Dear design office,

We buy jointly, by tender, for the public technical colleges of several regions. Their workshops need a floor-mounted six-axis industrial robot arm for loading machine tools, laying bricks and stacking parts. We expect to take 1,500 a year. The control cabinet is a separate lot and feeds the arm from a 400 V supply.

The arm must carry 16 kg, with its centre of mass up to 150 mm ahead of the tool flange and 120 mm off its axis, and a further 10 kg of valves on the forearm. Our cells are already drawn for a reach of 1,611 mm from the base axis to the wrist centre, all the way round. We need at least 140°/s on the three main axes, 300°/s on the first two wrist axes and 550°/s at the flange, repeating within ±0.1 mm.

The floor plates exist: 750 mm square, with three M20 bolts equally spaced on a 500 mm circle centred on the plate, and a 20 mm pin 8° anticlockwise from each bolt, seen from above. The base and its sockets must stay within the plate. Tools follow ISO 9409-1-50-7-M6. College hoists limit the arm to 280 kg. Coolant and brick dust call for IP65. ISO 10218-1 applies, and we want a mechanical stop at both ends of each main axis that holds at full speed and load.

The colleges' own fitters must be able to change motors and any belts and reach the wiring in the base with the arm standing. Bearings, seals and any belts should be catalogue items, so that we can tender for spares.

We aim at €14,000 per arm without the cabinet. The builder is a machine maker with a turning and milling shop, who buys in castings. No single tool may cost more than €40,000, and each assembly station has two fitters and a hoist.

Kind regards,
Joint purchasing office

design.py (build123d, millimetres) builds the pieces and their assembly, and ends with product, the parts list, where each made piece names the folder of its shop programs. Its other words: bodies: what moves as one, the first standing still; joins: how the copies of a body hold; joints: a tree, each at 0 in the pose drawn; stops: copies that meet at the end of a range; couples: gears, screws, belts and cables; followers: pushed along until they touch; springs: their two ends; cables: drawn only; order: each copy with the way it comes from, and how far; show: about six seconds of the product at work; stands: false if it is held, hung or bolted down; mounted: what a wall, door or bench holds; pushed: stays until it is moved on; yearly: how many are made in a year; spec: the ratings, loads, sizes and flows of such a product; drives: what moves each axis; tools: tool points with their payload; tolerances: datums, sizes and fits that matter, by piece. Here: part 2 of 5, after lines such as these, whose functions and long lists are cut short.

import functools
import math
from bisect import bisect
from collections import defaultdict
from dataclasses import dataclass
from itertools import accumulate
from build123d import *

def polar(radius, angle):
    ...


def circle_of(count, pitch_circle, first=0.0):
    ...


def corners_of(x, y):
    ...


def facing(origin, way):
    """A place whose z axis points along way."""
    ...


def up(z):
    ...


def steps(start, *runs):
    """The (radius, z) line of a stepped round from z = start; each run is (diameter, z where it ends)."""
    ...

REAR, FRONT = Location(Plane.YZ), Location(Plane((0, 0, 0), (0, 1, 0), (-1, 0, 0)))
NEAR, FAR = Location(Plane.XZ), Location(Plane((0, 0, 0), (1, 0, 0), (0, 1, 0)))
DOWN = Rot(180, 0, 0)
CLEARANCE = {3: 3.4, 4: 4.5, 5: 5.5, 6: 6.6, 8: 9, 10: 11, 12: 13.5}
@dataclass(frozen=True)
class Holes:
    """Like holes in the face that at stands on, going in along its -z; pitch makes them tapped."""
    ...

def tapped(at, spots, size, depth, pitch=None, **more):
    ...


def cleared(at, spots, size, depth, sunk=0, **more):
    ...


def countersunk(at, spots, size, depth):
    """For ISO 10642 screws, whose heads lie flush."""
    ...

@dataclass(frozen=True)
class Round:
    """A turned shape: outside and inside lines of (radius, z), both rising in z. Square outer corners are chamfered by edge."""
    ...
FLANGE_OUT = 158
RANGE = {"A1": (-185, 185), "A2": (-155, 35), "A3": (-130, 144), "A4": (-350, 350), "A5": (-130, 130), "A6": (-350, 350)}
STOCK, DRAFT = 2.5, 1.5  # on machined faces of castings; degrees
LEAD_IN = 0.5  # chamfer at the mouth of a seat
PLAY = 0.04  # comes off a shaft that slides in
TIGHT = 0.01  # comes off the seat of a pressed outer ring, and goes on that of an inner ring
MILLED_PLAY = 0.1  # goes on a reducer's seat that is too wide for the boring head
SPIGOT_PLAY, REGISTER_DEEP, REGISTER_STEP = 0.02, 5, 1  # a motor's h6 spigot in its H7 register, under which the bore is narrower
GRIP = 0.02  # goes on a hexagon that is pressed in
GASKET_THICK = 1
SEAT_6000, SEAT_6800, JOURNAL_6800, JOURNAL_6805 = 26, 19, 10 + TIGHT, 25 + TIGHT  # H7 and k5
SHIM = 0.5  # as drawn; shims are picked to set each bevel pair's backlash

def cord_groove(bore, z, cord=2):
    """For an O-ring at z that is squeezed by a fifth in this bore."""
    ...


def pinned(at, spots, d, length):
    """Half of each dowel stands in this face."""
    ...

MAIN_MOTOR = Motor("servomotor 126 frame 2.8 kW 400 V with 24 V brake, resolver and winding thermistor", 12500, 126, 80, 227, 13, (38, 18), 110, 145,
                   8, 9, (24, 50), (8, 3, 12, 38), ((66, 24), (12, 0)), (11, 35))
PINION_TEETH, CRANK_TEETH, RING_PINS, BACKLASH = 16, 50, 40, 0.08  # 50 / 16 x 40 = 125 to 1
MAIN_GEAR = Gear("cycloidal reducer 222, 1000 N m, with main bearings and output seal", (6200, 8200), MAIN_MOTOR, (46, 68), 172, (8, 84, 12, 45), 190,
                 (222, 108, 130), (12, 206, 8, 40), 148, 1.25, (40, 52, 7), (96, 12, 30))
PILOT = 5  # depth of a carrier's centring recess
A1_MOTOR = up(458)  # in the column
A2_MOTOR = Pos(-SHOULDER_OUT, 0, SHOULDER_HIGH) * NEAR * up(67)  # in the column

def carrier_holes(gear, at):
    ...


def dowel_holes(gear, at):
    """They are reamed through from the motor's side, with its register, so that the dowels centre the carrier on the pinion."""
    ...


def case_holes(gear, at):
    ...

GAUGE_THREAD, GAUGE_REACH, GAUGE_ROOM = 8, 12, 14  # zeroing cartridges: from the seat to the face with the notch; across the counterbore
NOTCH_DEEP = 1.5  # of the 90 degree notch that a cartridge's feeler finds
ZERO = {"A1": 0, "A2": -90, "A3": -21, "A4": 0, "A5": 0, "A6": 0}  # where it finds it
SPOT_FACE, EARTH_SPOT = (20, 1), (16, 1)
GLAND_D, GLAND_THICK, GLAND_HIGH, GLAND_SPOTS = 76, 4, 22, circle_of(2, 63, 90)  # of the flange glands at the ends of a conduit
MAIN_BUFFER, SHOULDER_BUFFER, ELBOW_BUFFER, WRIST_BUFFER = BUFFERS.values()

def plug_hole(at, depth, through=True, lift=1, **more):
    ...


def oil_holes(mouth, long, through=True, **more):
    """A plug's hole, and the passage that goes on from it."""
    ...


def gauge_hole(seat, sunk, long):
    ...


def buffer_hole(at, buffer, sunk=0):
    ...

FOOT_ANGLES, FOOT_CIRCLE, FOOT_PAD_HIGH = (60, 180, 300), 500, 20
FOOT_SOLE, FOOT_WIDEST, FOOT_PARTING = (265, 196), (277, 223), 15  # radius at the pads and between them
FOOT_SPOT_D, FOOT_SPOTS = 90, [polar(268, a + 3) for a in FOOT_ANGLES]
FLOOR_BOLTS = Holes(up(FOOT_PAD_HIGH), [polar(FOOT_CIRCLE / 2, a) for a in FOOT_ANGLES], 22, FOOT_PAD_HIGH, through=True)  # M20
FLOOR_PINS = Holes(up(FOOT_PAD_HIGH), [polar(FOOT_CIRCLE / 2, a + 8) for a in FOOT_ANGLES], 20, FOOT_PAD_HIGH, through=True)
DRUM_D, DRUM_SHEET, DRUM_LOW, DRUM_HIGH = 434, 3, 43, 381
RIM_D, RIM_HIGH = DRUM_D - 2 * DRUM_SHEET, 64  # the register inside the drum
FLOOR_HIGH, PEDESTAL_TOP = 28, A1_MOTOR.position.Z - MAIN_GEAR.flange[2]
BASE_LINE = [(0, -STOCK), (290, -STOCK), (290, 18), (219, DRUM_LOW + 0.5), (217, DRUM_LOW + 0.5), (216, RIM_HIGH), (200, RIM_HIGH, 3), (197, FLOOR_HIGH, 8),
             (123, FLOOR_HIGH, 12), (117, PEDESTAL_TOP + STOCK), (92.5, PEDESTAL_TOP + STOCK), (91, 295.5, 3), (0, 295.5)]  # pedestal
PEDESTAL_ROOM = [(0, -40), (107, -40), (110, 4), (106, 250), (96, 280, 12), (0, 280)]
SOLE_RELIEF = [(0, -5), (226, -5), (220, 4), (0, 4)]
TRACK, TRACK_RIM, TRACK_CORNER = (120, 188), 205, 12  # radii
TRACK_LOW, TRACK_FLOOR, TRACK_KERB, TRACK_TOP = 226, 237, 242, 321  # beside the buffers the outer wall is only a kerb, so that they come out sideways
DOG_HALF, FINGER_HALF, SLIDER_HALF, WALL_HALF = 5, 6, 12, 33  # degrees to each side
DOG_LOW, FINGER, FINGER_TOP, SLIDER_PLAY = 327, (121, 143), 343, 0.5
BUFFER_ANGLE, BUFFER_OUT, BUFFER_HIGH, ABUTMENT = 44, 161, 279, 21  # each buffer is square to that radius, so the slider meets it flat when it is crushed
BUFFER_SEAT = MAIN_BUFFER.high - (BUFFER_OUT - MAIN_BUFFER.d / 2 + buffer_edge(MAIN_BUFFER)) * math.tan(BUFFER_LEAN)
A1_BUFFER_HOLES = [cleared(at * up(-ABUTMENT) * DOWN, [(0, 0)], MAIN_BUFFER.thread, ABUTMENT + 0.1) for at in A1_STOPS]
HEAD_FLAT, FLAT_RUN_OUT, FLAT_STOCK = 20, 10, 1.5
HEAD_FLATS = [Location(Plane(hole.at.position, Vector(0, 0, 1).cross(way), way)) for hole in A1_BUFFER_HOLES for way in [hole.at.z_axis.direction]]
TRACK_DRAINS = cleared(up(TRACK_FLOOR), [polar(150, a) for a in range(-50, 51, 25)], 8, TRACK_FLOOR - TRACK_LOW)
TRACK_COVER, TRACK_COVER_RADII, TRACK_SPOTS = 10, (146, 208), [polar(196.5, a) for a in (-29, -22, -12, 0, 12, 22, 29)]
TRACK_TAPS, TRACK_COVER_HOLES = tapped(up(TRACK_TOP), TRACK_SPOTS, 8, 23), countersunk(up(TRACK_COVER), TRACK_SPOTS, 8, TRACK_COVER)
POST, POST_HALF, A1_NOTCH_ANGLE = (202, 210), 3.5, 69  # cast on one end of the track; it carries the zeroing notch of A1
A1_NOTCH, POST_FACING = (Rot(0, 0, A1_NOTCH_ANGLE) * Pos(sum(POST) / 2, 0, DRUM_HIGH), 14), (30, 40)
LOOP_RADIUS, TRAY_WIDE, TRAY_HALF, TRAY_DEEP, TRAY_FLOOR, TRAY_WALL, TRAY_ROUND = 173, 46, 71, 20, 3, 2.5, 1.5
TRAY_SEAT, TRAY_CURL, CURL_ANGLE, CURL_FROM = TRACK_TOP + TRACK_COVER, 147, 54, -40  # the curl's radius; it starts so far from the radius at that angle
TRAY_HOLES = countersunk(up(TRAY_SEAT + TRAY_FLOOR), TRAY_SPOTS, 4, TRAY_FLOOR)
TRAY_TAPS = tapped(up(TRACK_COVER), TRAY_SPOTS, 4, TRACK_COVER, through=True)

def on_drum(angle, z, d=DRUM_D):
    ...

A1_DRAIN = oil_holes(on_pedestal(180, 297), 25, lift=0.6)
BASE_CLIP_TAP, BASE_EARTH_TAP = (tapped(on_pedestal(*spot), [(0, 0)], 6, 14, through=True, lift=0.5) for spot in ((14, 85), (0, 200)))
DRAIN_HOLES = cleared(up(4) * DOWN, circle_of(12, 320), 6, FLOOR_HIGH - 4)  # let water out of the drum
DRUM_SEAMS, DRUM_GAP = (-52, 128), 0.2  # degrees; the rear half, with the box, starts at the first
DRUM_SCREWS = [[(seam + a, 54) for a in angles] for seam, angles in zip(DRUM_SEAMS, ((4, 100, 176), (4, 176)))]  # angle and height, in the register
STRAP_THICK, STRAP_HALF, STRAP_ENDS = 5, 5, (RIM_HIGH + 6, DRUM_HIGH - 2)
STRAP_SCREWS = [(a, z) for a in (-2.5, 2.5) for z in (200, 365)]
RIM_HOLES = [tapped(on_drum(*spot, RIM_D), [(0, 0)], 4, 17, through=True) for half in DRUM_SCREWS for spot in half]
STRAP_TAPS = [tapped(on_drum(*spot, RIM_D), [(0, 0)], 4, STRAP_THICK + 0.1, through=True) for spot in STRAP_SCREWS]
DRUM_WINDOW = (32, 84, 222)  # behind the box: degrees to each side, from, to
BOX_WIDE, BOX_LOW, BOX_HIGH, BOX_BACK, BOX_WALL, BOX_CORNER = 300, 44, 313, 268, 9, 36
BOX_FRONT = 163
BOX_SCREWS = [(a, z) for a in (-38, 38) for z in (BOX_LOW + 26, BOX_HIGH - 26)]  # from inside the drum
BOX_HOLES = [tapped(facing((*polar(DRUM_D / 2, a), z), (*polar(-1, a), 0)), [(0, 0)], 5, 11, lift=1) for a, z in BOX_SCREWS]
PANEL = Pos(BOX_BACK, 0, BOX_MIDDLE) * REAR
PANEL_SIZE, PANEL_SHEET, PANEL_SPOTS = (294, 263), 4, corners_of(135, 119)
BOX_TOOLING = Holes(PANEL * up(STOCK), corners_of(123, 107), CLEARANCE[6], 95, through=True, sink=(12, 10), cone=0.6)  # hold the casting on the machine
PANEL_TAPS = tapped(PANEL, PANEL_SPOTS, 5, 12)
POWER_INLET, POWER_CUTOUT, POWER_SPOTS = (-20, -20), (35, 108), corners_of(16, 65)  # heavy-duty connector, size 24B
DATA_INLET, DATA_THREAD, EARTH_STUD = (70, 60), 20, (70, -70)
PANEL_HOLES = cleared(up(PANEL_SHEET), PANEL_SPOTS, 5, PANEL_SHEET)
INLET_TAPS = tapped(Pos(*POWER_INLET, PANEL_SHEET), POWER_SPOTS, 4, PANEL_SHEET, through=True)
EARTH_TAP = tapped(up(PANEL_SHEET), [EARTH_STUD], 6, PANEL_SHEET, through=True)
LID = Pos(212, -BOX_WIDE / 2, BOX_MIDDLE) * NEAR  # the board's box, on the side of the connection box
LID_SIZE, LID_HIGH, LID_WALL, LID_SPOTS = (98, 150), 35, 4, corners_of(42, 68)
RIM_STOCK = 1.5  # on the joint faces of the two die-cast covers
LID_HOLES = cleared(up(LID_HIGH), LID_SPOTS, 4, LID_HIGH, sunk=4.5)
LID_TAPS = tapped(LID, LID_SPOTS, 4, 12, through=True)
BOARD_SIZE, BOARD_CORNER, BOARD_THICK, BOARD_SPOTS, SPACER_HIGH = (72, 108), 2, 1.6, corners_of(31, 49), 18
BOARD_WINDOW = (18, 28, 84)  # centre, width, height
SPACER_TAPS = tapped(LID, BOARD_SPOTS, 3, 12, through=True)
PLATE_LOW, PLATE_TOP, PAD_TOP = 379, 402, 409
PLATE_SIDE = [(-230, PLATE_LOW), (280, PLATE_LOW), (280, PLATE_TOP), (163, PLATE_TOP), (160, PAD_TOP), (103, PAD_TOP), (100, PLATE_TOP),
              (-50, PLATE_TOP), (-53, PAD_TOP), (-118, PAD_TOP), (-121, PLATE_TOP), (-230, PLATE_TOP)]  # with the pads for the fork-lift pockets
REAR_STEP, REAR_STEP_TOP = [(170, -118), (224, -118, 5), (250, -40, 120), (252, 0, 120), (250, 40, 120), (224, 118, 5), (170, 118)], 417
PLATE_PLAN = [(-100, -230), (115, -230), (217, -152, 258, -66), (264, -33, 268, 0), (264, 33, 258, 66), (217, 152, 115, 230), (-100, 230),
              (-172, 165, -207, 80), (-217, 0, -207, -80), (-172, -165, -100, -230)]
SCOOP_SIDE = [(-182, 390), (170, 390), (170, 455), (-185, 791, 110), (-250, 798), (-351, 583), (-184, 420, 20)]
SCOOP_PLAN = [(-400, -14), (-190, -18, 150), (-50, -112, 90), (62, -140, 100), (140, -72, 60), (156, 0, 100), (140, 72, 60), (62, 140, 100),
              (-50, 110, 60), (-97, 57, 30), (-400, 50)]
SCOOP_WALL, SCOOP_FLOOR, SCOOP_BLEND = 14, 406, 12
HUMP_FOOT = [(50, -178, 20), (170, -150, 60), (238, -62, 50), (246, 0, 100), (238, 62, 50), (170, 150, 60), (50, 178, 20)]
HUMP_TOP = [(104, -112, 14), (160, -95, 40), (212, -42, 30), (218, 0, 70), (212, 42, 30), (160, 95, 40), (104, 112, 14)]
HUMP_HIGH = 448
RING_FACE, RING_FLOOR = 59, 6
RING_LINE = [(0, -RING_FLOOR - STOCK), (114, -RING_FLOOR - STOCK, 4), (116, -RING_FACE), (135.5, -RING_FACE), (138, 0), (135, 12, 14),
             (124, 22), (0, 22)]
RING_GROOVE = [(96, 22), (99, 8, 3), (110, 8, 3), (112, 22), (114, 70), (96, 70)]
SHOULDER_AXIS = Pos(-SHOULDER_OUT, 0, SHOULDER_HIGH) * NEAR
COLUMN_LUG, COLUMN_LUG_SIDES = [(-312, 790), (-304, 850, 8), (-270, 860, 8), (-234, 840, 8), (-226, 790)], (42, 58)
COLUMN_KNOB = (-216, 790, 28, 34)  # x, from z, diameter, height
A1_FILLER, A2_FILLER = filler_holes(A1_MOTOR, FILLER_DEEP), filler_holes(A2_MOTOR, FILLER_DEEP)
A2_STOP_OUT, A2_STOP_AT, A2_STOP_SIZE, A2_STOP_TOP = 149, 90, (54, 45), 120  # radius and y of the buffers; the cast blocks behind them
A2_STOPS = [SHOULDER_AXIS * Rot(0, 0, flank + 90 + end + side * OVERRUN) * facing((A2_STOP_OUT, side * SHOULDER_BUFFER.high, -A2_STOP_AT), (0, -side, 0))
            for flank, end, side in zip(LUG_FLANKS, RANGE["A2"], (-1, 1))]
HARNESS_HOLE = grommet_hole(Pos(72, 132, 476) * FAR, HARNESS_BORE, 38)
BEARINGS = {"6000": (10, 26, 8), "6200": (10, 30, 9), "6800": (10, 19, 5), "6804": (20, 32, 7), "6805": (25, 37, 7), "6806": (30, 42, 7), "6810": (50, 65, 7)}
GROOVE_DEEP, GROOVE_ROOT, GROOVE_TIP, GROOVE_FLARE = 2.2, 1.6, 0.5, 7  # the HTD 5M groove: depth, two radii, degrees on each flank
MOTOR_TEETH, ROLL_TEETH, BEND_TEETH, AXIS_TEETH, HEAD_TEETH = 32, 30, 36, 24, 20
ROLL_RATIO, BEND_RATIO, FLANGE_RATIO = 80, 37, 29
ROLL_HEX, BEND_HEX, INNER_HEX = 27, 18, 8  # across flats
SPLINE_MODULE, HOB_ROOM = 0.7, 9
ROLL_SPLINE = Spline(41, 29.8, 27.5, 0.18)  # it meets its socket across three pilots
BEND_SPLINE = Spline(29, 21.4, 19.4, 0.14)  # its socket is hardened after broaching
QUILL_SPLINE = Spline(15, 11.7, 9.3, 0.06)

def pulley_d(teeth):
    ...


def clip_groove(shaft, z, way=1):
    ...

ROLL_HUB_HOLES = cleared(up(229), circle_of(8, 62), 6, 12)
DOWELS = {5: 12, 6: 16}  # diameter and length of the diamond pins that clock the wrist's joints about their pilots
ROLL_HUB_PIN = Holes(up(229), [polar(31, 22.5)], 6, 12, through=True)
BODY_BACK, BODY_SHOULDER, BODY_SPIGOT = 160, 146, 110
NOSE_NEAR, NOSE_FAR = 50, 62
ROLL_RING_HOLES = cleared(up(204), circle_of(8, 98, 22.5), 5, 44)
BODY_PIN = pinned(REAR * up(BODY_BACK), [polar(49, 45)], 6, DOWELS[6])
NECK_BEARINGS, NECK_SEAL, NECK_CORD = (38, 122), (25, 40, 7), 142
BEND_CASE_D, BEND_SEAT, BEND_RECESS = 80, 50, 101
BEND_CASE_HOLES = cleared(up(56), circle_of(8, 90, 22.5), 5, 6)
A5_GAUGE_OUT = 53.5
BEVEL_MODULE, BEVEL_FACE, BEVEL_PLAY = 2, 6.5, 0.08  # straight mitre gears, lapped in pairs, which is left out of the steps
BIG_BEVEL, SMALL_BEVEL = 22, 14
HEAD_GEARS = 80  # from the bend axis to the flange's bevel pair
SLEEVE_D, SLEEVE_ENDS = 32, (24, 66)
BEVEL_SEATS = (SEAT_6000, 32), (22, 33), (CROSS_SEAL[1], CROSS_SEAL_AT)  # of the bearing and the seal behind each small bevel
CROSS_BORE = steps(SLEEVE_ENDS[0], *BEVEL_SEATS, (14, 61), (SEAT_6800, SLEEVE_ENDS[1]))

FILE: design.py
CROSS_BEARINGS, BELT_BEARINGS = ("6000", "6800"), ("6000", "6200")  # inner and outer: in the bend shaft, and behind a pulley, where the belt pulls
BELT_BORE = steps(SLEEVE_ENDS[0], *BEVEL_SEATS, (14, 56), (25, 57), (30, SLEEVE_ENDS[1]))
FORK_CORD, HEAD_CORD = 45, 47
FORK_SLEEVE = Round(steps(SLEEVE_ENDS[0], (SLEEVE_D - PLAY, NOSE_NEAR), (50 + TIGHT, 65), (54, SLEEVE_ENDS[1])), BELT_BORE, 0.3,
                    (cord_groove(SLEEVE_D, FORK_CORD),))
FORK_SLEEVE_HOLES = cleared(up(SLEEVE_ENDS[1]), circle_of(4, 41, 45), 4, 16)
FORK_SLEEVE_TAPS = tapped(NEAR * up(NOSE_NEAR), FORK_SLEEVE_HOLES.spots, 4, 11)
HEAD_RECESS, HEAD_COLLAR = (50, 62), (36, 53)  # in the fork, for the sleeve's flange and the collar round its outer bearing: diameter, floor
HEAD_SLEEVE = Round(steps(SLEEVE_ENDS[0], (SLEEVE_D - PLAY, HEAD_COLLAR[1] + 1), (HEAD_COLLAR[0] - 1, HEAD_RECESS[1]), (HEAD_RECESS[0] - 1, SLEEVE_ENDS[1])),
                    BELT_BORE, 0.3, (cord_groove(SLEEVE_D, HEAD_CORD),))
HEAD_SLEEVE_HOLES = cleared(up(SLEEVE_ENDS[1]), circle_of(4, 43, 45), 3, 4)
HEAD_SHAFT = Pos(-HEAD_GEARS, 0, 0) * NEAR
HEAD_SLEEVE_TAPS = tapped(HEAD_SHAFT * up(HEAD_RECESS[1]), HEAD_SLEEVE_HOLES.spots, 3, 8)


def bevel_line(teeth, hub):
    """Toe, tip and back cone of a mitre gear whose apex is the origin: from the toe's tip, then back to the radius hub."""
    pitch, rise = BEVEL_MODULE * teeth / 2, BEVEL_MODULE / math.sqrt(2)
    toe = 1 - BEVEL_FACE / (pitch * math.sqrt(2))
    return [((pitch + rise) * toe, (pitch - rise) * toe), (pitch + rise, pitch - rise), (hub, 2 * pitch - hub)]


SHIMS = {10: 12.8, 14: 20, 25: 28.5}  # bore and outside; where a shaft has two, one gains what the other loses
CROSS_SHAFT = Round([*bevel_line(SMALL_BEVEL, 11), *steps(17, (12.8, SLEEVE_ENDS[0] - SHIM), (JOURNAL_6800, 84))], edge=0.3,
                    grooves=(clip_groove(10, SLEEVE_ENDS[1] + SHIM),))
CROSS_HEX, CROSS_TAP = (INNER_HEX, 84, 71, GRIP), tapped(up(84), [(0, 0)], 4, 10)
INNER_COUPLING = Round(steps(SLEEVE_ENDS[1] + SHIM, (15, 112)),  # takes the circlip's place on the cross shaft in the neck
                       steps(SLEEVE_ENDS[1] + SHIM, (10 - TIGHT, 71.5), (INNER_HEX, 84), (CLEARANCE[4], 88), (QUILL_SPLINE.bore, 112)), 0.3)
INNER_SOCKETS = ((INNER_HEX, 70, 84), (QUILL_SPLINE, 112, 94))
FLANGE_BEVEL = Round([*bevel_line(SMALL_BEVEL, 11), *steps(17, (14, 28 - SHIM), (10, 42))], edge=0.3)
FLANGE_BEVEL_HEX, FLANGE_BEVEL_TAP = (INNER_HEX, 42, 28, GRIP), tapped(up(42), [(0, 0)], 4, 10)
BEND_BEVEL = Round([*bevel_line(BIG_BEVEL, 18), *steps(26, (20, 30 - SHIM), (14, 45))], edge=0.3)
BEND_BEVEL_HEX, BEND_BEVEL_TAP = (12, 45, 30, GRIP), tapped(up(45), [(0, 0)], 5, 10)
BEND_SHAFT_TOE = [(16.5, bevel_line(BIG_BEVEL, 18)[0][1]), (SEAT_6000 / 2, 21)]  # the small bevel turns in this recess
BEND_CLIP = NECK_BEARINGS[1] + BEARINGS["6805"][2] + SHIM
BEND_SHAFT = Round([*bevel_line(BIG_BEVEL, 18), *steps(26, (32, 35), (28, NECK_BEARINGS[0] - SHIM), (JOURNAL_6805, 155))],
                   [*BEND_SHAFT_TOE, *CROSS_BORE[1:], *steps(SLEEVE_ENDS[1], (BEND_SPLINE.bore, 155))], 0.3, (clip_groove(25, BEND_CLIP),))
BEND_SHAFT_SOCKET = (BEND_SPLINE, 155, 137)
AXIS_PULLEY, HEAD_PULLEY = (Round(steps(71, (pulley_d(z) + 4, 73), (pulley_d(z), 85)), steps(71, (INNER_HEX, 85)), 0.3) for z in (AXIS_TEETH, HEAD_TEETH))
HEAD_BELT, HEAD_BELT_WIDE = 73.5, 9  # between the flanges of its two pulleys
IDLER, IDLER_THROW = (-37, -20.4), 1.8  # a bearing on the belt's back; its eccentric post takes up 1.2 of belt either way
PULLEY_WASHER = (4.3, 12, 1.6)

FORK_FACE, CHEEK_FACE, FORK_GAP, FORK_OUT = -114, 68, (-52, 64), 90
FORK_ROWS = [(FORK_FACE - STOCK, -49, 49, -48, 48, 2, 2, 0), (-108, -70, 60, -49, 49, 2.8, 2.5, 0), (-88, -82, 80, -50, 50, 5, 3.5, 0),
             (-50, -84, 90, -56, 56, 9, 6, 0),
             (0, -84, 92, -61, 61, 10, 9, 0), (25, -84, 92, -56, 56, 10, 9, 0), (45, -84, 91, -41, 41, 10, 9, 0), (57, -84, 89, -22, 22, 10, 9, 0),
             (61, -84, 87, -6, 6, 10, 9, 0)]
FORK_BRIDGE = [(-60, 17.5, 10), (-86, 32.5, 40), (-119, 50), (-119, 80), (80, 80)]  # half of the slot, which clears the neck at both ends of A5
FORK_SLOT = [(-59, 0), *FORK_BRIDGE, *((x, -z, *radius) for x, z, *radius in FORK_BRIDGE[::-1])]
A5_OVERRUN, NECK_STRUCK = 0.5, ((89, 44), (12, 30))  # the place on the neck's cone that meets a buffer, and the way into it there
A5_BUFFER_TAPS = [buffer_hole(Rot(0, side * (RANGE["A5"][1] + A5_OVERRUN), 0) * facing((x, 0, -side * r), (u, 0, side * v)) * up(-WRIST_BUFFER.high),
                              WRIST_BUFFER, 3.5) for (x, r), (u, v) in [NECK_STRUCK] for side in (1, -1)]
FORK_SEAT, FORK_SEAT_FLOOR, FORK_LIP = BEARINGS["6810"][1] - 2 * TIGHT, 57.5, 58  # the bearing's seat, and the bore behind it
FORK_BEARING = 58  # it is pressed in by its outer ring until the sleeve meets the nose
HEAD_ROOM, HEAD_ROOM_FLOOR, FLANGE_PILOT = 35, -68, 56
HUB_SPIGOT, HUB_CORD = 24, NOSE_FAR - 3  # closes the bend reducer's bore
FORK_HUB = Round(steps(NOSE_FAR - 6, (HUB_SPIGOT - PLAY, NOSE_FAR), (64 - PLAY, 82), (93, FORK_OUT)), grooves=(cord_groove(HUB_SPIGOT, HUB_CORD, 1.5),))
HUB_PIN_SPOTS, RIM_PIN_SPOTS = [polar(23, a) for a in (30, 150)], circle_of(2, 78)
FORK_HUB_PINS = pinned(up(NOSE_FAR) * DOWN, [(x, -y) for x, y in HUB_PIN_SPOTS], 6, DOWELS[6])
FORK_RIM_PINS, FORK_PINS = Holes(up(FORK_OUT), RIM_PIN_SPOTS, 5, 8, through=True), pinned(FAR * up(82), RIM_PIN_SPOTS, 5, DOWELS[5])
FORK_HUB_HOLES = cleared(up(FORK_OUT), circle_of(6, 46), 6, FORK_OUT - NOSE_FAR, sunk=10)
FORK_RIM_HOLES = cleared(up(FORK_OUT), circle_of(6, 78, 30), 5, 8, sunk=4)
FORK_RIM_TAPS = tapped(FAR * up(82), FORK_RIM_HOLES.spots, 5, 10)
A5_GAUGE = gauge_hole(Pos(-A5_GAUGE_OUT, NOSE_FAR + GAUGE_REACH, 0) * FAR, 16, 10.5)
HEAD_OIL = oil_holes(Pos(-86, 77, 0) * FAR, 62, sink=SPOT_FACE, lift=9)  # fills and drains, as the wrist is rolled
IDLER_POST = Round(steps(CHEEK_FACE, (16.2, HEAD_BELT), (10 + TIGHT, HEAD_BELT + BEARINGS["6200"][2] + 0.2)), edge=0.3)
IDLER_HEX = (14, CHEEK_FACE, HEAD_BELT)
IDLER_HOLE = cleared(up(IDLER_POST.outside[-1][1]), [(IDLER_THROW, 0)], 4, IDLER_POST.outside[-1][1] - CHEEK_FACE)
IDLER_TAP = tapped(NEAR * Pos(*IDLER, CHEEK_FACE), IDLER_HOLE.spots, 4, 11)
COVER_SPAN, COVER_WALL = 62, 4
COVER_ROWS = [(0, 59, 47), (12, 57, 45.5), (23, 52, 41.5), (32, 41, 32.5), (37, 25, 19), (39, 10, 7)]  # height, rear and front radius
COVER_BOSS, COVER_SPOTS = 11.5, [(-44, 43), (-44, -43), (37, 36), (37, -36)]
COVER_HOLES = cleared(up(30), COVER_SPOTS, 4, 30, sunk=19)
COVER_TAPS = tapped(NEAR * up(CHEEK_FACE), COVER_SPOTS, 4, 10)
FLANGE_CASE_HOLES = cleared(up(140), circle_of(6, 69), 4, 16, sunk=4.5)
FLANGE_CASE_TAPS = tapped(FRONT * up(-FORK_FACE), FLANGE_CASE_HOLES.spots, 4, 11)
FLANGE_RING = Round(steps(-FORK_FACE, (94, 124)), steps(-FORK_FACE, (FLANGE_PILOT + PLAY, 124)), 1)
FLANGE_RING_HOLES = cleared(up(124), FLANGE_CASE_HOLES.spots, 4, 10)
# The tool flange's spigot stops short of the floor of the reducer's recess, so that the screws clamp the face alone
TOOL_SPIGOT, TOOL_SPIGOT_END, TOOL_SPIGOT_LEAD = 20 - PLAY, 141.3, 0.2
# ISO 9409-1-50-7-M6: register 63 h8, centring bore 31.5 H7, seven M6 and one 6 H7 on a circle of 50
TOOL_FLANGE = Round([(TOOL_SPIGOT / 2 - TOOL_SPIGOT_LEAD, TOOL_SPIGOT_END),
                     *steps(TOOL_SPIGOT_END + TOOL_SPIGOT_LEAD, (TOOL_SPIGOT, 143), (82, 150), (63, FLANGE_OUT))],
                    steps(TOOL_SPIGOT_END, (13, 152), (31.5, FLANGE_OUT)))
TOOL_TAPS = tapped(up(FLANGE_OUT), circle_of(8, 50, 90)[1:], 6, 15, through=True)
TOOL_PIN = Holes(up(FLANGE_OUT), circle_of(8, 50, 90)[:1], 6, 15, through=True)
TOOL_FLANGE_HOLES = cleared(up(FLANGE_OUT), circle_of(8, 46, 22.5), 4, 15, sunk=5)

TOOL_DOWEL_SPOTS = [polar(15.5, a) for a in (90, 225)]  # uneven, so the flange goes on one way only
TOOL_FLANGE_PINS = pinned(up(143) * DOWN, [(x, -y) for x, y in TOOL_DOWEL_SPOTS], 5, DOWELS[5])
ZERO_PIN = Holes(up(150), [polar(36.5, 30 + ZERO["A6"])], 4, 7, through=True)  # A6 is zeroed by a pin through this hole into its reducer's case

# The zeroing probe plugs into a cartridge's mouth and presses its feeler onto the next link; a spring lifts the feeler clear again
GAUGE_NOSE, GAUGE_HIGH, GAUGE_SLOT = -8, 10, (2, 2)
FEELER_D, FEELER_CLEAR, FEELER_HEAD, SPRING_FLOOR = 3, 1, 5, -3
GAUGE = Round(steps(GAUGE_NOSE, (GAUGE_THREAD, 0), (12, GAUGE_HIGH)), steps(GAUGE_NOSE, (FEELER_D, SPRING_FLOOR), (4.5, 2), (8, GAUGE_HIGH)), 0.3,
              ((6.4, -2, 0),))
E_CLIP = (2.3, 6, 0.6)  # DIN 6799
FEELER_TIP = FEELER_CLEAR - GAUGE_REACH
FEELER = Round([(0.2, FEELER_TIP + 0.2), *steps(FEELER_TIP + FEELER_D / 2, (FEELER_D - PLAY, FEELER_HEAD), (8 - PLAY, FEELER_HEAD + 2))], edge=0,
               grooves=((E_CLIP[0], GAUGE_NOSE - E_CLIP[2] - 0.05, GAUGE_NOSE),))
SPRING_WIRE, SPRING_D, SPRING_COILS, SPRING_FREE = 0.35, 4.1, 7, 11.5

# ---------------------------------------------------------------- Wrist reducers, bought

RUN = 0.1  # between the running parts of a bought unit
ROLL_HUB_TAPS = tapped(up(217), ROLL_HUB_HOLES.spots, 6, 15)
BEND_OUTPUT_TAPS = tapped(up(NOSE_FAR), FORK_HUB_HOLES.spots, 6, 14)
FLANGE_OUTPUT_TAPS = tapped(up(143), TOOL_FLANGE_HOLES.spots, 4, 12)
FLANGE_OUTPUT_PLUG = plug_hole(up(141), 14, lift=0.1)
BEND_CORD, FLANGE_CORD = 45, 111


@dataclass(frozen=True)
class Reducer:
    """Each of its fixed part, output and input as (shape, holes, grams), and the input's socket: its spline or width across flats, mouth, floor."""
    name: str
    fixed: tuple
    output: tuple
    input: tuple
    socket: tuple


ROLL_REDUCER = Reducer(
    f"hollow strain wave reducer size 25, {ROLL_RATIO} to 1, 82 N m, greased and sealed at its input, with crossed roller bearing and hardened, ground output ring",
    (Round(steps(165, (84 - PLAY, 180), (90, 190), (84 - PLAY, 217)), steps(165, (38 + RUN, 175), (50 + RUN, 195), (38 + RUN, 217))),
     [ROLL_HUB_TAPS, pinned(up(217), ROLL_HUB_PIN.spots, 6, DOWELS[6])], 900),
    (Round(steps(156, (84 - PLAY, BODY_BACK), (BODY_SPIGOT, 204)),
           steps(156, (40, 164), (84 + RUN, 180 - RUN / 2), (90 + RUN, 190 + RUN / 2), (84 + RUN, 204))),
     [ROLL_RING_HOLES, pinned(up(BODY_BACK) * DOWN, [(x, -y) for x, y in BODY_PIN.spots], 6, DOWELS[6])], 1100),
    (Round(steps(156, (38, 175 + RUN / 2), (50, 195 - RUN / 2), (38, 226)), steps(156, (26, 213), (ROLL_SPLINE.bore, 226))), [], 400),
    (ROLL_SPLINE, 226, 214))
BEND_REDUCER = Reducer(
    f"cycloidal reducer 80, {BEND_RATIO} to 1, 74 N m, with crossed roller bearing and output seal",
    (Round(steps(30, (BEND_CASE_D - PLAY, BEND_SEAT), (100, 56)),
           steps(30, (24 + RUN, 34), (64 + RUN, 44 - RUN / 2), (70 + RUN, 48 + RUN / 2), (64 + RUN, 56)),
           grooves=(cord_groove(BEND_CASE_D, BEND_CORD),)), [BEND_CASE_HOLES], 550),
    (Round(steps(40, (64, 44), (70, 48), (64, NOSE_FAR)), steps(40, (24 + RUN, 50), (14, NOSE_FAR - 6.5), (HUB_SPIGOT, NOSE_FAR))),
     [BEND_OUTPUT_TAPS, pinned(up(NOSE_FAR), HUB_PIN_SPOTS, 6, DOWELS[6])], 480),
    (Round(steps(30, (24, 34 + RUN / 2), (32, 40 - RUN / 2), (24, 49)), steps(30, (CLEARANCE[5], 49))), [], 70),
    (BEND_BEVEL_HEX[0], 30, 45.5))
FLANGE_REDUCER = Reducer(
    f"cycloidal reducer 56, {FLANGE_RATIO} to 1, 37 N m, with crossed roller bearing and output seal",
    (Round(steps(108, (FLANGE_PILOT - PLAY, 124), (80, 140)),
           steps(108, (18 + RUN, 112), (44 + RUN, 126 - RUN / 2), (61 + RUN, 130 + RUN / 2), (58 + RUN, 140)),
           grooves=(cord_groove(FLANGE_PILOT, FLANGE_CORD, 1.5),)), [FLANGE_CASE_HOLES, Holes(up(140), ZERO_PIN.spots, ZERO_PIN.d, 8)], 380),
    (Round(steps(118, (44, 126), (61, 130), (58, 143)), steps(118, (18 + RUN, 127), (10, 141), (20, 143))),
     [FLANGE_OUTPUT_TAPS, FLANGE_OUTPUT_PLUG, pinned(up(143), TOOL_DOWEL_SPOTS, 5, DOWELS[5])], 380),
    (Round(steps(108, (18, 112 + RUN / 2), (26, 118 - RUN / 2), (18, 126)), steps(108, (CLEARANCE[4], 126))), [], 40),
    (INNER_HEX, 108, 122.5))

# ---------------------------------------------------------------- Sketches


def flat(points, at=Location()):
    """A face through points, looking along at's z; a third number rounds that corner."""
    points = [p for p, q in zip(points, points[1:] + points[:1]) if math.dist(p[:2], q[:2]) > 1e-6]
    if sum(p[0] * q[1] - p[1] * q[0] for p, q in zip(points, points[1:] + points[:1])) < 0:
        points = points[::-1]
    face = Face(Wire.make_polygon([p[:2] for p in points]))
    for x, y, radius in (p for p in points if len(p) == 3):
        face = face.fillet_2d(radius, [face.vertices().sort_by_distance((x, y, 0))[0]])
    return at * face


def curved(path, at=Location()):
    """A face whose edge runs anticlockwise: (x, y) is a line to there, (x, y, x, y) an arc through the first to the second."""
    ends = [p[-2:] for p in path]
    edges = [Edge.make_three_point_arc(a, p[:2], p[2:]) if len(p) == 4 else Edge.make_line(a, p)
             for a, p in zip(ends, [*path[1:], path[0]]) if math.dist(a, p[-2:]) > 1e-6]
    return at * Face(Wire(edges))


def oblong(wide, high, radius=0, at=Location()):
    return flat([(*p, radius) if radius else p for p in corners_of(wide / 2, high / 2)], at)


def disc(d, at=Location()):
    return at * Face(Wire.make_circle(d / 2))


def hexagon(flats, at=Location()):
    return flat(circle_of(6, flats / math.cos(math.radians(30))), at)


def oval(rear, front, span):
    """The path round two circles, the second span along -x."""
    a = 180 - math.degrees(math.acos((rear - front) / span))
    x, y = polar(front, a)
    return [polar(rear, -a), (rear, 0, *polar(rear, a)), (x - span, y), (-span - front, 0, x - span, -y)]


def inset(face, wall):
    return Face(face.outer_wire().offset_2d(-wall))


def spun(line, at=Location()):
    """The (radius, z) sketch and the axis of a revolve."""
    return flat(list(line), at * Location(Plane.XZ)), Axis.Z.located(at)


def seat(d, top, floor, at, over=STOCK + 3):
    """Sketch and axis of a bored seat with its lead-in."""
    r = d / 2
    return spun([(0, top + over), (r + LEAD_IN, top + over), (r + LEAD_IN, top), (r, top - LEAD_IN), (r, floor), (0, floor)], at)


def bore(d, top, floor, at):
    return spun([(0, floor), *steps(floor, (d, top)), (0, top)], at)


def section(x, u0, u1, v0, v1, n0, n1, widest):
    """The outline across x: u0 to u1 on the parting, v0 to v1 along the pull, with draft. n: 2 an ellipse, 7 nearly square."""
    slope, edges = math.tan(math.radians(DRAFT)), []
    for high in (v1, v0):
        fine = []
        for k in range(401):
            c, s = polar(1, k * 0.45)
            wide, n = (u1 - widest, n1) if c > 0 else (u0 - widest, n0)
            rise = abs(s) ** (2 / n) if 0 < k < 400 else 0
            fine.append(Vector(x, widest + (wide - math.copysign(slope * high * rise, wide)) * abs(c) ** (2 / n), high * rise))
        run = [0, *accumulate((b - a).length for a, b in zip(fine, fine[1:]))]
        spots = [(bisect(run, s := run[-1] * k / 20) - 1, s) for k in range(1, 20)]
        points = [fine[0], *(fine[i] + (fine[i + 1] - fine[i]) * ((s - run[i]) / (run[i + 1] - run[i])) for i, s in spots), fine[-1]]
        ways = [Vector(0, -slope * abs(high), way * high).normalized() * (run[-1] / 20) for way in (1, -1)]
        edges.append(Edge.make_spline(points, ways, parameters=list(range(21)), scale=False))
    return Face(Wire(edges))


def sections(rows, at, count, wall=0):
    """Sections at even steps on curves that pass through the rows and never overshoot them; wall gives the room inside."""
    rows = [(x, u0 + wall, u1 - wall, v0 + wall, v1 - wall, *rest) for x, u0, u1, v0, v1, *rest in rows]
    runs = [math.hypot(b[0] - a[0], max(abs(v - u) for u, v in zip(a[1:5], b[1:5]))) for a, b in zip(rows, rows[1:])]
    rates = [[(v - u) / h for u, v in zip(a, b)] for a, b, h in zip(rows, rows[1:], runs)]
    slopes = [rates[0], *([2 * p * q / (p + q) if p * q > 0 else 0 for p, q in zip(a, b)] for a, b in zip(rates, rates[1:])), rates[-1]]
    faces = []
    for i in range(count):
        s, k = i * sum(runs) / (count - 1), 0
        while k < len(runs) - 1 and s > runs[k]:
            s, k = s - runs[k], k + 1
        t, h = s / runs[k], runs[k]
        row = [(1 + 2 * t) * (1 - t) ** 2 * a + t * (1 - t) ** 2 * h * p + t * t * (3 - 2 * t) * b + t * t * (t - 1) * h * q
               for a, b, p, q in zip(rows[k], rows[k + 1], slopes[k], slopes[k + 1])]
        faces.append(at * section(*row))
    return faces


def flank(module, teeth, backlash, count):
    """(radius, half the tooth's angle in degrees) from the root of a 20 degree involute tooth to its tip."""
    pitch, pressure = module * teeth / 2, math.radians(20)
    base, root = pitch * math.cos(pressure), pitch - 1.25 * module
    start = max(base, root)
    radii = [root] * (root < base) + [start + (pitch + module - start) * (k / (count - 1)) ** 1.5 for k in range(count)]
    rolls = [math.acos(min(1, base / r)) for r in radii]
    return [(r, math.degrees((math.pi * module / 2 - backlash) / 2 / pitch + math.tan(pressure) - pressure - math.tan(a) + a)) for r, a in zip(radii, rolls)]


def gear_face(module, teeth, at, backlash=BACKLASH):
    *below, a, b, c = flank(module, teeth, backlash, 3)
    path = []
    for k in range(teeth):
        rising, falling = ([polar(r, k * 360 / teeth + side * half) for r, half in (*below, a, b, c)] for side in (-1, 1))
        path += [*rising[:-2], (*rising[-2], *rising[-1]), falling[-1], (*falling[-2], *falling[-3]), *falling[:-3]]
    return curved(path, at)


def bevel_gap(teeth, count=5):
    """One flank of the gap on +x of a mitre gear, at the heel, from root to tip: the involute of the back cone."""
    spur, pitch = teeth * math.sqrt(2), BEVEL_MODULE * teeth / 2
    line = [polar(r, 180 / spur - half) for r, half in flank(BEVEL_MODULE, spur, BEVEL_PLAY / 2, count)]
    return [Vector(along / math.sqrt(2), across, 2 * pitch - along / math.sqrt(2)) for along, across in line]


def bevel_gap_faces(teeth):
    side = bevel_gap(teeth)
    side.append(side[-1] + (side[-1] - side[-2]) * 0.5)
    loop = side + [Vector(p.X, -p.Y, p.Z) for p in side[::-1]]
    return [Face(Wire.make_polygon([p * share for p in loop])) for share in (0.4, 1.1)]


# ---------------------------------------------------------------- Features, added to the open builder


def drill(*sets):
    for holes in sets:
        with Locations(*holes.places):
            add(Solid.revolve(spun(holes.outline)[0], 360, Axis.Z), mode=Mode.SUBTRACT)


def turn(shape, at=Location()):
    revolve(*spun(shape.outline, at))
    for d, z0, z1 in shape.grooves:
        revolve(*spun([*steps(z0, (d, z1)), (d, z1), (d, z0)], at), mode=Mode.SUBTRACT)
    for d, z0, z1 in shape.bore_grooves:
        revolve(*bore(d, z1, z0, at), mode=Mode.SUBTRACT)


def mill_hexagon(flats, end, shoulder, over=-PLAY):
    extrude(disc(2 * flats, up(end)).cut(hexagon(flats + over, up(end))), shoulder - end, dir=(0, 0, 1), mode=Mode.SUBTRACT)


def hob_spline(spline, start, end):
    teeth = gear_face(SPLINE_MODULE, spline.teeth, up(start), spline.play)
    extrude(disc(2 * spline.tips, up(start)).cut(teeth), end - start, dir=(0, 0, 1), mode=Mode.SUBTRACT)


def broach_spline(spline, mouth, floor):
    extrude(gear_face(SPLINE_MODULE, spline.teeth, up(mouth), 0), floor - mouth, dir=(0, 0, 1), mode=Mode.SUBTRACT)


def mill_notch(at, long):
    """A 90 degree vee along at's x, whose ends are as the cutter leaves them."""
    r = NOTCH_DEEP + 0.5
    extrude(flat([(0, -NOTCH_DEEP), (r, 0.5), (-r, 0.5)], at * REAR), long / 2, both=True, mode=Mode.SUBTRACT)
    for side in (1, -1):
        revolve(spun([(0, -NOTCH_DEEP), (r, 0.5), (0, 0.5)], turned := at * Pos(side * long / 2, 0) * Rot(0, 0, -90 * side))[0],
                Axis.Z.located(turned), 180, mode=Mode.SUBTRACT)


def broach_hexagon(flats, mouth, floor):
    extrude(hexagon(flats, up(mouth)), floor - mouth, mode=Mode.SUBTRACT)


def keyway_top(motor):
    return motor.shaft[0] / 2 + motor.key[1] + 0.3


def broach_keyway(motor, mouth, floor):
    top = keyway_top(motor)
    extrude(oblong(top, motor.key[0], at=Pos(top / 2, 0, mouth)), floor - mouth, mode=Mode.SUBTRACT)


def groove_flank(teeth):
    """One side of the groove on +x: the root's centre, both ends of the straight flank, the tip's centre, and where the tip meets the outside."""
    outside, along, across = pulley_d(teeth) / 2, Vector(polar(1, GROOVE_FLARE)), Vector(polar(1, GROOVE_FLARE + 90))
    root = Vector(outside - GROOVE_DEEP + GROOVE_ROOT, 0)
    beside = root + across * (GROOVE_ROOT + GROOVE_TIP)
    tip = beside + along * (math.sqrt((outside - GROOVE_TIP) ** 2 - beside.dot(across) ** 2) - beside.dot(along))
    return root, root + across * GROOVE_ROOT, tip - across * GROOVE_TIP, tip, tip.normalized() * outside


def mill_belt_grooves(teeth, end, flange):
    root, foot, top, tip, land = groove_flank(teeth)
    crest = tip + (top + land - tip * 2).normalized() * GROOVE_TIP
    a, b, c, d, e = ((p.X, p.Y) for p in (land * 1.1, land, crest, top, foot))
    f, g, h, i, j = ((x, -y) for x, y in (e, d, c, b, a))
    groove = curved([a, b, (*c, *d), e, (root.X - GROOVE_ROOT, 0, *f), g, (*h, *i), j], up(end))
    extrude([Rot(0, 0, k * 360 / teeth) * groove for k in range(teeth)], flange - end, mode=Mode.SUBTRACT)


def cut_bevel_teeth(teeth):
    gap = loft(bevel_gap_faces(teeth), ruled=True, mode=Mode.PRIVATE)
    with PolarLocations(0, teeth):
        add(gap, mode=Mode.SUBTRACT)


def both_ways(face, ahead, behind, draft=DRAFT, mode=Mode.ADD):
    """An extrusion to both sides of the parting, with draft."""
    halves = [extrude(face, length, taper=draft, mode=Mode.PRIVATE) for length in (ahead, -behind)]
    add(halves[0].fuse(halves[1]).clean(), mode=mode)


def draft_face(at, radius):
    """Leaves stock on a face that lies along the pull (at's x axis), with a ridge on the parting."""
    ridge = STOCK + radius * math.tan(math.radians(1))
    extrude(flat([(0, ridge), (radius, STOCK), (radius, 14), (-radius, 14), (-radius, STOCK)], at * NEAR), radius, both=True, mode=Mode.SUBTRACT)


def lug(face, ahead, behind, outline, depth, draft=DRAFT):
    """A drafted extrusion trimmed to the outline that it shows from another side."""
    with BuildPart() as part:
        both_ways(face, ahead, behind, draft)
        extrude(outline, depth, both=True, mode=Mode.INTERSECT)
    return part.part


def core_pins(holes):
    """The tapered pins that form a die-cast cover's screw holes, from the rim up to the heads' seats."""
    for at in holes.seats:
        long = at.position.Z + RIM_STOCK
        revolve(*spun([(0, -long), (holes.d / 2 + long * math.tan(math.radians(1)), -long), (holes.d / 2, 0), (0, 0)], at))

def machine_motor_seat(gear, at):
    revolve(*seat(gear.motor.spigot, 0, -REGISTER_DEEP, at), mode=Mode.SUBTRACT)
    revolve(*bore(gear.motor.spigot - REGISTER_STEP, 0, -gear.wall[0], at), mode=Mode.SUBTRACT)


def machine_carrier_seat(gear, at, hub):
    """The recess for a reducer's carrier, in a wall that is faced over the diameter hub, with the seal's seat on the motor's side."""
    back, inner, (shaft, seal, wide) = at * DOWN, gear.wall[1], gear.seal
    revolve(*bore(hub, inner + PILOT + STOCK + 1, inner + PILOT, back), mode=Mode.SUBTRACT)
    revolve(*seat(gear.carrier + MILLED_PLAY, inner + PILOT, inner, back, 0.5), mode=Mode.SUBTRACT)
    revolve(*seat(seal, -gear.wall[0], -gear.wall[0] - wide, at, 0.5), mode=Mode.SUBTRACT)
    revolve(*bore(shaft + 4, -gear.wall[0], -inner, at), mode=Mode.SUBTRACT)
    drill(carrier_holes(gear, at), dowel_holes(gear, at))


def machine_case_seat(gear, at, face):
    revolve(*bore(face, -gear.flange[2] + 8, -gear.flange[2], at), mode=Mode.SUBTRACT)
    revolve(*seat(gear.case + MILLED_PLAY, -gear.flange[2], -gear.floor, at), mode=Mode.SUBTRACT)
    drill(case_holes(gear, at))


# ---------------------------------------------------------------- Base


def sector(inside, outside, half, corner=0, at=Location()):
    """Part of a ring, half degrees to each side of +x."""
    return track_band(inside, outside, half, 0, corner, at)


def track_band(inside, outside, half, beyond, corner=0, at=Location()):
    """The same, with its ends so far beyond the radii at half degrees."""
    a, b = (half + math.degrees(math.asin(beyond / r)) for r in (inside, outside))
    face = curved([polar(outside, -b), (outside, 0, *polar(outside, b)), polar(inside, a), (inside, 0, *polar(inside, -a))])
    return at * (face.fillet_2d(corner, face.vertices()) if corner else face)


def track_outline(z, over=0):
    return track_band(112, TRACK_RIM + over, BUFFER_ANGLE + 1.5 * over, BUFFER_SEAT + ABUTMENT + FLAT_STOCK, 3, up(z))


def track_pocket(z, stock=0):
    return track_band(TRACK[0] + stock, TRACK[1] - stock, BUFFER_ANGLE, BUFFER_SEAT - stock, TRACK_CORNER * (stock < TRACK_CORNER), up(z))


def buffer_bay(side, stock=0):
    """Where the outer wall is cut down to the kerb."""
    seat = Rot(0, 0, side * BUFFER_ANGLE) * Pos(0, side * (BUFFER_SEAT - stock))
    ends = [(seat * Pos(out, 0)).position for out in (150, 225)]
    return flat([(*polar(160, side * WALL_HALF), 11), (*polar(235, side * WALL_HALF), 11), *((p.X, p.Y, 11) for p in ends[::-1])], up(TRACK_KERB))


def post_faces():
    """Its foot spreads toward the track."""
    foot = sector(POST[0] - 2, POST[1] + 2, POST_HALF + 4, 3, Rot(0, 0, A1_NOTCH_ANGLE - 3.4) * up(TRACK_LOW))
    return [foot, sector(*POST, POST_HALF, 3, Rot(0, 0, A1_NOTCH_ANGLE) * up(DRUM_HIGH + STOCK))]


def under_tray(rise):
    """All that lies under the trough's underside, or under a skin so far above it."""
    r, top = TRAY_CURL + rise, TRAY_SEAT + rise
    x, z = polar(r, 45)
    side = curved([(-300, top - r), (CURL_FROM + r, top - r), (CURL_FROM + x, top - r + z, CURL_FROM, top), (-300, top)], Rot(0, 0, CURL_ANGLE) * REAR * up(50))
    with BuildPart() as part:
        extrude(side, 250)
        split(bisect_by=Plane.XZ, keep=Keep.BOTTOM)
        mirror(about=Plane.XZ)
    return part.part


def foot_face(pad, side, z):
    path = [p for a in FOOT_ANGLES for p in (polar(pad, a - 13), (*polar(pad, a), *polar(pad, a + 13)), polar(side, a + 50),
                                             (*polar(side, a + 60), *polar(side, a + 70)))]
    return curved(path, up(z))


def track_casting():
    high = TRACK_TOP + STOCK - TRACK_LOW
    with BuildPart() as part:
        extrude(track_outline(TRACK_TOP + STOCK), -high, taper=-1)
        add(under_tray(-3), mode=Mode.INTERSECT)
        extrude(track_pocket(TRACK_FLOOR + STOCK, STOCK + 1), high, taper=-1, mode=Mode.SUBTRACT)
        extrude([buffer_bay(side, STOCK + 1) for side in (1, -1)], high, taper=-1, mode=Mode.SUBTRACT)
        loft(post_faces(), ruled=True)
    return part.part


@functools.cache
def base_casting():
    with BuildPart() as part:
        loft([foot_face(FOOT_SOLE[0] - 2, FOOT_SOLE[1] - 4, -STOCK), foot_face(*FOOT_WIDEST, FOOT_PARTING),
              foot_face(FOOT_WIDEST[0] - 2, FOOT_WIDEST[1] - 2, RIM_HIGH + 5)], ruled=True)
        extrude(disc(300, up(RIM_HIGH)), PEDESTAL_TOP)
        revolve(*spun(BASE_LINE), mode=Mode.INTERSECT)
        revolve(*spun(SOLE_RELIEF), mode=Mode.SUBTRACT)
        add(track_casting())
        extrude([disc(FOOT_SPOT_D + 0.5, Pos(*spot, FOOT_PAD_HIGH + STOCK)) for spot in FOOT_SPOTS], 30, taper=-2, mode=Mode.SUBTRACT)
    return part.part


def base_cores():
    """The hollow pedestal, and the block under the stop's track."""
    with BuildPart() as room:
        revolve(*spun(PEDESTAL_ROOM))
    with BuildPart() as block:
        extrude(track_outline(TRACK_LOW, 8), FLOOR_HIGH - TRACK_LOW, taper=-1)
        add(base_casting(), mode=Mode.SUBTRACT)
    return [room.part, block.part]


def make_base():
    with BuildPart() as part:
        add(base_casting())
        add(base_cores()[0], mode=Mode.SUBTRACT)
        extrude(disc(600), -5, mode=Mode.SUBTRACT)
        extrude([disc(FOOT_SPOT_D, Pos(*spot, FOOT_PAD_HIGH)) for spot in FOOT_SPOTS], STOCK + 1, mode=Mode.SUBTRACT)
        revolve(*spun([*steps(DRUM_LOW, (RIM_D, RIM_HIGH + 1)), (RIM_D / 2 + 12, RIM_HIGH + 1), (RIM_D / 2 + 12, DRUM_LOW)]), mode=Mode.SUBTRACT)
        machine_case_seat(MAIN_GEAR, A1_MOTOR, 250)
        # The stop's track and the zeroing notch
        extrude([wall_top(), oblong(*POST_FACING, at=A1_NOTCH[0])], STOCK + 1, mode=Mode.SUBTRACT)
        extrude(track_pocket(TRACK_FLOOR), PEDESTAL_TOP - TRACK_FLOOR, mode=Mode.SUBTRACT)
        extrude([buffer_bay(side) for side in (1, -1)], PEDESTAL_TOP - TRACK_KERB, mode=Mode.SUBTRACT)
        extrude([curved(oval(FLAT_RUN_OUT, FLAT_RUN_OUT, HEAD_FLAT), at * Pos(HEAD_FLAT / 2, -HEAD_FLAT / 2, FLAT_RUN_OUT) * FAR) for at in HEAD_FLATS],
                PEDESTAL_TOP - TRACK_KERB, mode=Mode.SUBTRACT)
        mill_notch(*A1_NOTCH)
        drill(FLOOR_BOLTS, FLOOR_PINS, DRAIN_HOLES, *A1_DRAIN, TRACK_TAPS, TRACK_DRAINS, *A1_BUFFER_HOLES, BASE_CLIP_TAP, BASE_EARTH_TAP, *RIM_HOLES)
    return part.part


def wall_top():
    return sector(TRACK[1] - 5, TRACK_RIM + 4, WALL_HALF + 4, 11, up(TRACK_TOP))


def slider_faces():
    """The foot, and the finger that stands up beside the cover."""
    foot = (TRACK[0] + SLIDER_PLAY, TRACK[1] - SLIDER_PLAY, SLIDER_HALF)
    return [sector(*sizes, 1, up(TRACK_FLOOR)) for sizes in (foot, (*FINGER, FINGER_HALF))]


def make_stop_slider():
    foot, finger = slider_faces()
    with BuildPart() as part:
        extrude(foot, TRACK_TOP - SLIDER_PLAY - TRACK_FLOOR)
        extrude(finger, FINGER_TOP - TRACK_FLOOR)
    return part.part


def track_cover_face():
    return sector(*TRACK_COVER_RADII, WALL_HALF, 4)


def make_track_cover():
    with BuildPart() as part:
        extrude(track_cover_face(), TRACK_COVER)
        drill(TRACK_COVER_HOLES, TRAY_TAPS)
    return part.part


def tray_outside():
    half = TRAY_WIDE / 2 + TRAY_WALL - 0.8
    with BuildPart() as part:
        extrude(sector(LOOP_RADIUS - half, LOOP_RADIUS + half, TRAY_HALF, 1, up(TRAY_SEAT + 45)), -2 * 45, taper=-1)
        add(under_tray(TRAY_FLOOR + TRAY_DEEP), mode=Mode.INTERSECT)
    return part.part


def make_loop_tray():
    low, half = TRAY_SEAT - 45, TRAY_WIDE / 2 - 0.8
    with BuildPart() as lane:
        extrude(sector(LOOP_RADIUS - half, LOOP_RADIUS + half, TRAY_HALF + 2, at=up(low)), 2 * 45, taper=-1)
        add(under_tray(TRAY_FLOOR), mode=Mode.SUBTRACT)
        walls = lane.faces().filter_by(lambda face: abs(face.normal_at().Z) < 0.1).sort_by(SortBy.AREA)[-2:].edges()
        fillet([edge for edge in lane.faces().filter_by(lambda face: face.normal_at().Z < -0.5).edges() if edge in walls], TRAY_ROUND)
    with BuildPart() as part:
        add(tray_outside())
        add([under_tray(0), lane.part], mode=Mode.SUBTRACT)
        drill(TRAY_HOLES)
    return part.part


def strap_screws(half):
    """(angle, height) of the screws that hold the rear (0) or the front (1) half of the drum to the straps."""
    return [(DRUM_SEAMS[half] + a % 180, z) for a, z in STRAP_SCREWS]


def drum_screws(half):
    return DRUM_SCREWS[half] + strap_screws(half)


def drum_holes(spots):
    return [countersunk(on_drum(*spot), [(0, 0)], 4, DRUM_SHEET + 0.1) for spot in spots]


def roll_shell(half):
    """One half of the drum, added to the open builder."""
    extrude(sector(RIM_D / 2, DRUM_D / 2, 90 - DRUM_GAP / 2, at=Rot(0, 0, DRUM_SEAMS[half] + 90) * up(DRUM_LOW)), DRUM_HIGH - DRUM_LOW)
    drill(*drum_holes(drum_screws(half)))


def make_drum():
    half, low, high = DRUM_WINDOW
    with BuildPart() as part:
        roll_shell(0)
        extrude(flat([(0, 0), polar(DRUM_D, -half), polar(DRUM_D, half)], up(low)), high - low, mode=Mode.SUBTRACT)
        drill(*(cleared(on_drum(*spot), [(0, 0)], 5, DRUM_SHEET + 1) for spot in BOX_SCREWS))
    return part.part


def make_drum_front():
    with BuildPart() as part:
        roll_shell(1)
    return part.part


def make_drum_strap():
    low, high = STRAP_ENDS
    with BuildPart() as part:
        extrude(sector(RIM_D / 2 - STRAP_THICK, RIM_D / 2, STRAP_HALF, at=up(low)), high - low)
        drill(*STRAP_TAPS)
    return part.part


@functools.cache
def box_casting():
    """A frame, open to the drum and to the rear, with a block in each corner for the screws."""
    x, y = BOX_WIDE / 2 - BOX_WALL, (BOX_HIGH - BOX_LOW) / 2 - BOX_WALL
    a, b = BOX_WIDE / 2 - BOX_CORNER, (BOX_HIGH - BOX_LOW) / 2 - BOX_CORNER
    quarter = [(x, b, 4), (a, b, 8), (a, y, 4)]
    opening = [(u * p, v * q, r) for u, v in corners_of(1, 1) for p, q, r in quarter[::u * v]]
    back, deep = PANEL * up(STOCK), BOX_BACK + STOCK - BOX_FRONT
    with BuildPart() as part:
        extrude(oblong(BOX_WIDE + 4, BOX_HIGH - BOX_LOW, 8, back * Pos(-2, 0)), -deep, taper=1)  # with stock under the lid
        extrude(flat(opening, back * up(-deep)), deep, taper=1, mode=Mode.SUBTRACT)
        extrude(disc(DRUM_D), BOX_HIGH + 1, mode=Mode.SUBTRACT)
    return part.part


def make_connection_box():
    centre, wide, high = BOARD_WINDOW
    with BuildPart() as part:
        add(box_casting())
        extrude(oblong(400, 400, at=PANEL), 5, mode=Mode.SUBTRACT)
        extrude(oblong(200, 400, at=LID), 8, mode=Mode.SUBTRACT)
        extrude(oblong(wide, high, 6, LID * Pos(centre, 0)), -14, mode=Mode.SUBTRACT)
        drill(BOX_TOOLING, PANEL_TAPS, LID_TAPS, SPACER_TAPS, *BOX_HOLES)
    return part.part


def make_connector_panel():
    with BuildPart() as part:
        extrude(oblong(*PANEL_SIZE, 6), PANEL_SHEET)
        extrude([oblong(*POWER_CUTOUT, 2, Pos(*POWER_INLET)), disc(DATA_THREAD + 0.5, Pos(*DATA_INLET))], PANEL_SHEET, mode=Mode.SUBTRACT)
        drill(PANEL_HOLES, INLET_TAPS, EARTH_TAP)
    return part.part


def lid_blocks(at):
    """The corners of the lid that its screws pass through."""
    return [oblong(20, 20, 4.9, at * Pos(x + math.copysign(5, x), y + math.copysign(5, y))) for x, y in LID_SPOTS]


@functools.cache
def lid_casting():
    """The outer shape and the room of the board's lid."""
    with BuildPart() as outer:
        extrude(oblong(*LID_SIZE, 7, up(-RIM_STOCK)), LID_HIGH + RIM_STOCK, taper=2)
        chamfer(outer.faces().sort_by(Axis.Z)[-1].edges(), 2.5)
        extrude([disc(LID_HOLES.sink[0], at) for at in LID_HOLES.seats], 6, taper=-2, mode=Mode.SUBTRACT)
    with BuildPart() as room:
        extrude(oblong(LID_SIZE[0] - 2 * LID_WALL, LID_SIZE[1] - 2 * LID_WALL, 4, up(-RIM_STOCK)), LID_HIGH + RIM_STOCK - LID_WALL, taper=2)
        fillet(room.faces().sort_by(Axis.Z)[-1].edges(), 2)
        extrude(lid_blocks(up(-RIM_STOCK)), LID_HIGH, taper=-1, mode=Mode.SUBTRACT)
        core_pins(LID_HOLES)
    return outer.part, room.part


def make_board_lid():
    outer, room = lid_casting()
    with BuildPart() as part:
        add(outer)
        add(room, mode=Mode.SUBTRACT)
        split(bisect_by=Plane.XY)
    return part.part


def lid_gasket_face():
    opening = oblong(LID_SIZE[0] - 2 * LID_WALL, LID_SIZE[1] - 2 * LID_WALL).cut(*lid_blocks(Location()))
    with BuildSketch() as sketch:
        add(oblong(*LID_SIZE, 7))
        add(opening, mode=Mode.SUBTRACT)
        with Locations(*LID_SPOTS):
            Circle(CLEARANCE[4] / 2, mode=Mode.SUBTRACT)
    return sketch.face()


def make_lid_gasket():
    with BuildPart() as part:
        extrude(lid_gasket_face(), GASKET_THICK, dir=(0, 0, 1))
    return part.part


def make_resolver_board():
    with BuildPart() as part:
        extrude(oblong(*BOARD_SIZE, BOARD_CORNER), BOARD_THICK)
        drill(Holes(up(BOARD_THICK), BOARD_SPOTS, 3.2, BOARD_THICK, through=True))
    return part.part


# ---------------------------------------------------------------- Column


def stop_block(at, ahead, y):
    """The outline at y of the block behind an A2 buffer, up to so far ahead of its face."""
    (wide, long), way = A2_STOP_SIZE, at.z_axis.direction
    return oblong(long + ahead, wide, 4, Location(Plane((at.position.X, y, at.position.Z), way, (0, 1, 0))) * Pos((ahead - long) / 2, 0))


def stop_facing(at):
    """What the cutter takes in front of that block."""
    return oblong(24, A2_STOP_SIZE[0] + 26, 10, Location(Plane((at.position.X, RING_FACE + 1, at.position.Z), at.z_axis.direction, (0, 1, 0))) * Pos(12, 0))


def motor_pad(motor, at, deep, over=0, corner=10):
    """The sketch of a motor's square pad, deep below its face."""
    return oblong(motor.flange + over, motor.flange + over, corner, at * up(-deep))


def scoop_foot():
    """The blend from the scoop's walls into the plate."""
    plan = flat(SCOOP_PLAN).intersect(oblong(400, 400, at=Pos(SCOOP_SIDE[0][0] + 201, 0))).face()
    with BuildPart() as part:
        extrude(up(PLATE_TOP + SCOOP_BLEND + 3) * inset(plan, 2), -SCOOP_BLEND - 7, taper=-40)
    return part.part


@functools.cache
def column_casting():
    x, z, d, high = COLUMN_KNOB
    with BuildPart() as part:
        add(lug(flat(SCOOP_SIDE, NEAR), 145, 145, flat(SCOOP_PLAN), 900))
        add(lug(flat(PLATE_SIDE, NEAR), 240, 240, curved(PLATE_PLAN), 450, 1))
        add(scoop_foot())
        add(lug(flat([(160, 392), (260, 392), (260, REAR_STEP_TOP), (160, REAR_STEP_TOP)], NEAR), 120, 120, flat(REAR_STEP), 450))
        loft([flat(HUMP_FOOT, up(392)), flat(HUMP_TOP, up(HUMP_HIGH + 2))])
        add(lug(flat([(40, HUMP_HIGH + 30), (40, HUMP_HIGH), (300, HUMP_HIGH), (300, HUMP_HIGH + 30)], NEAR), 130, 130,
                flat([(158, -130), (300, -130), (300, 130), (158, 130)]), 500, -DRAFT), mode=Mode.SUBTRACT)
        revolve(*bore(248, 80, 22, SHOULDER_AXIS), mode=Mode.SUBTRACT)
        revolve(*bore(236, 0, -80, SHOULDER_AXIS), mode=Mode.SUBTRACT)
        revolve(*spun(RING_LINE, SHOULDER_AXIS))
        revolve(*spun(RING_GROOVE, SHOULDER_AXIS), mode=Mode.SUBTRACT)
        extrude(motor_pad(MAIN_MOTOR, A2_MOTOR, 47, 2), 47 + STOCK, taper=1)
        extrude(disc(MAIN_MOTOR.spigot - 4, A2_MOTOR * up(STOCK)), -MAIN_GEAR.wall[0], taper=DRAFT, mode=Mode.SUBTRACT)
        extrude(disc(27, A2_FILLER[0].at * up(-15)), 15, taper=3)
        extrude([stop_block(at, STOCK, A2_STOP_TOP) for at in A2_STOPS], -A2_STOP_TOP, taper=-1)
        extrude(flat(COLUMN_LUG, NEAR * up(-COLUMN_LUG_SIDES[0])), COLUMN_LUG_SIDES[0] - COLUMN_LUG_SIDES[1], taper=DRAFT)
        revolve(*spun([(0, 0), (d / 2, 0), (d / 2, high, 3), (0, high + 1)], Pos(x, 0, z)))
        extrude(disc(GLAND_D + 3, HARNESS_HOLE.at * up(-50)), 50 + STOCK, taper=DRAFT)
    return part.part
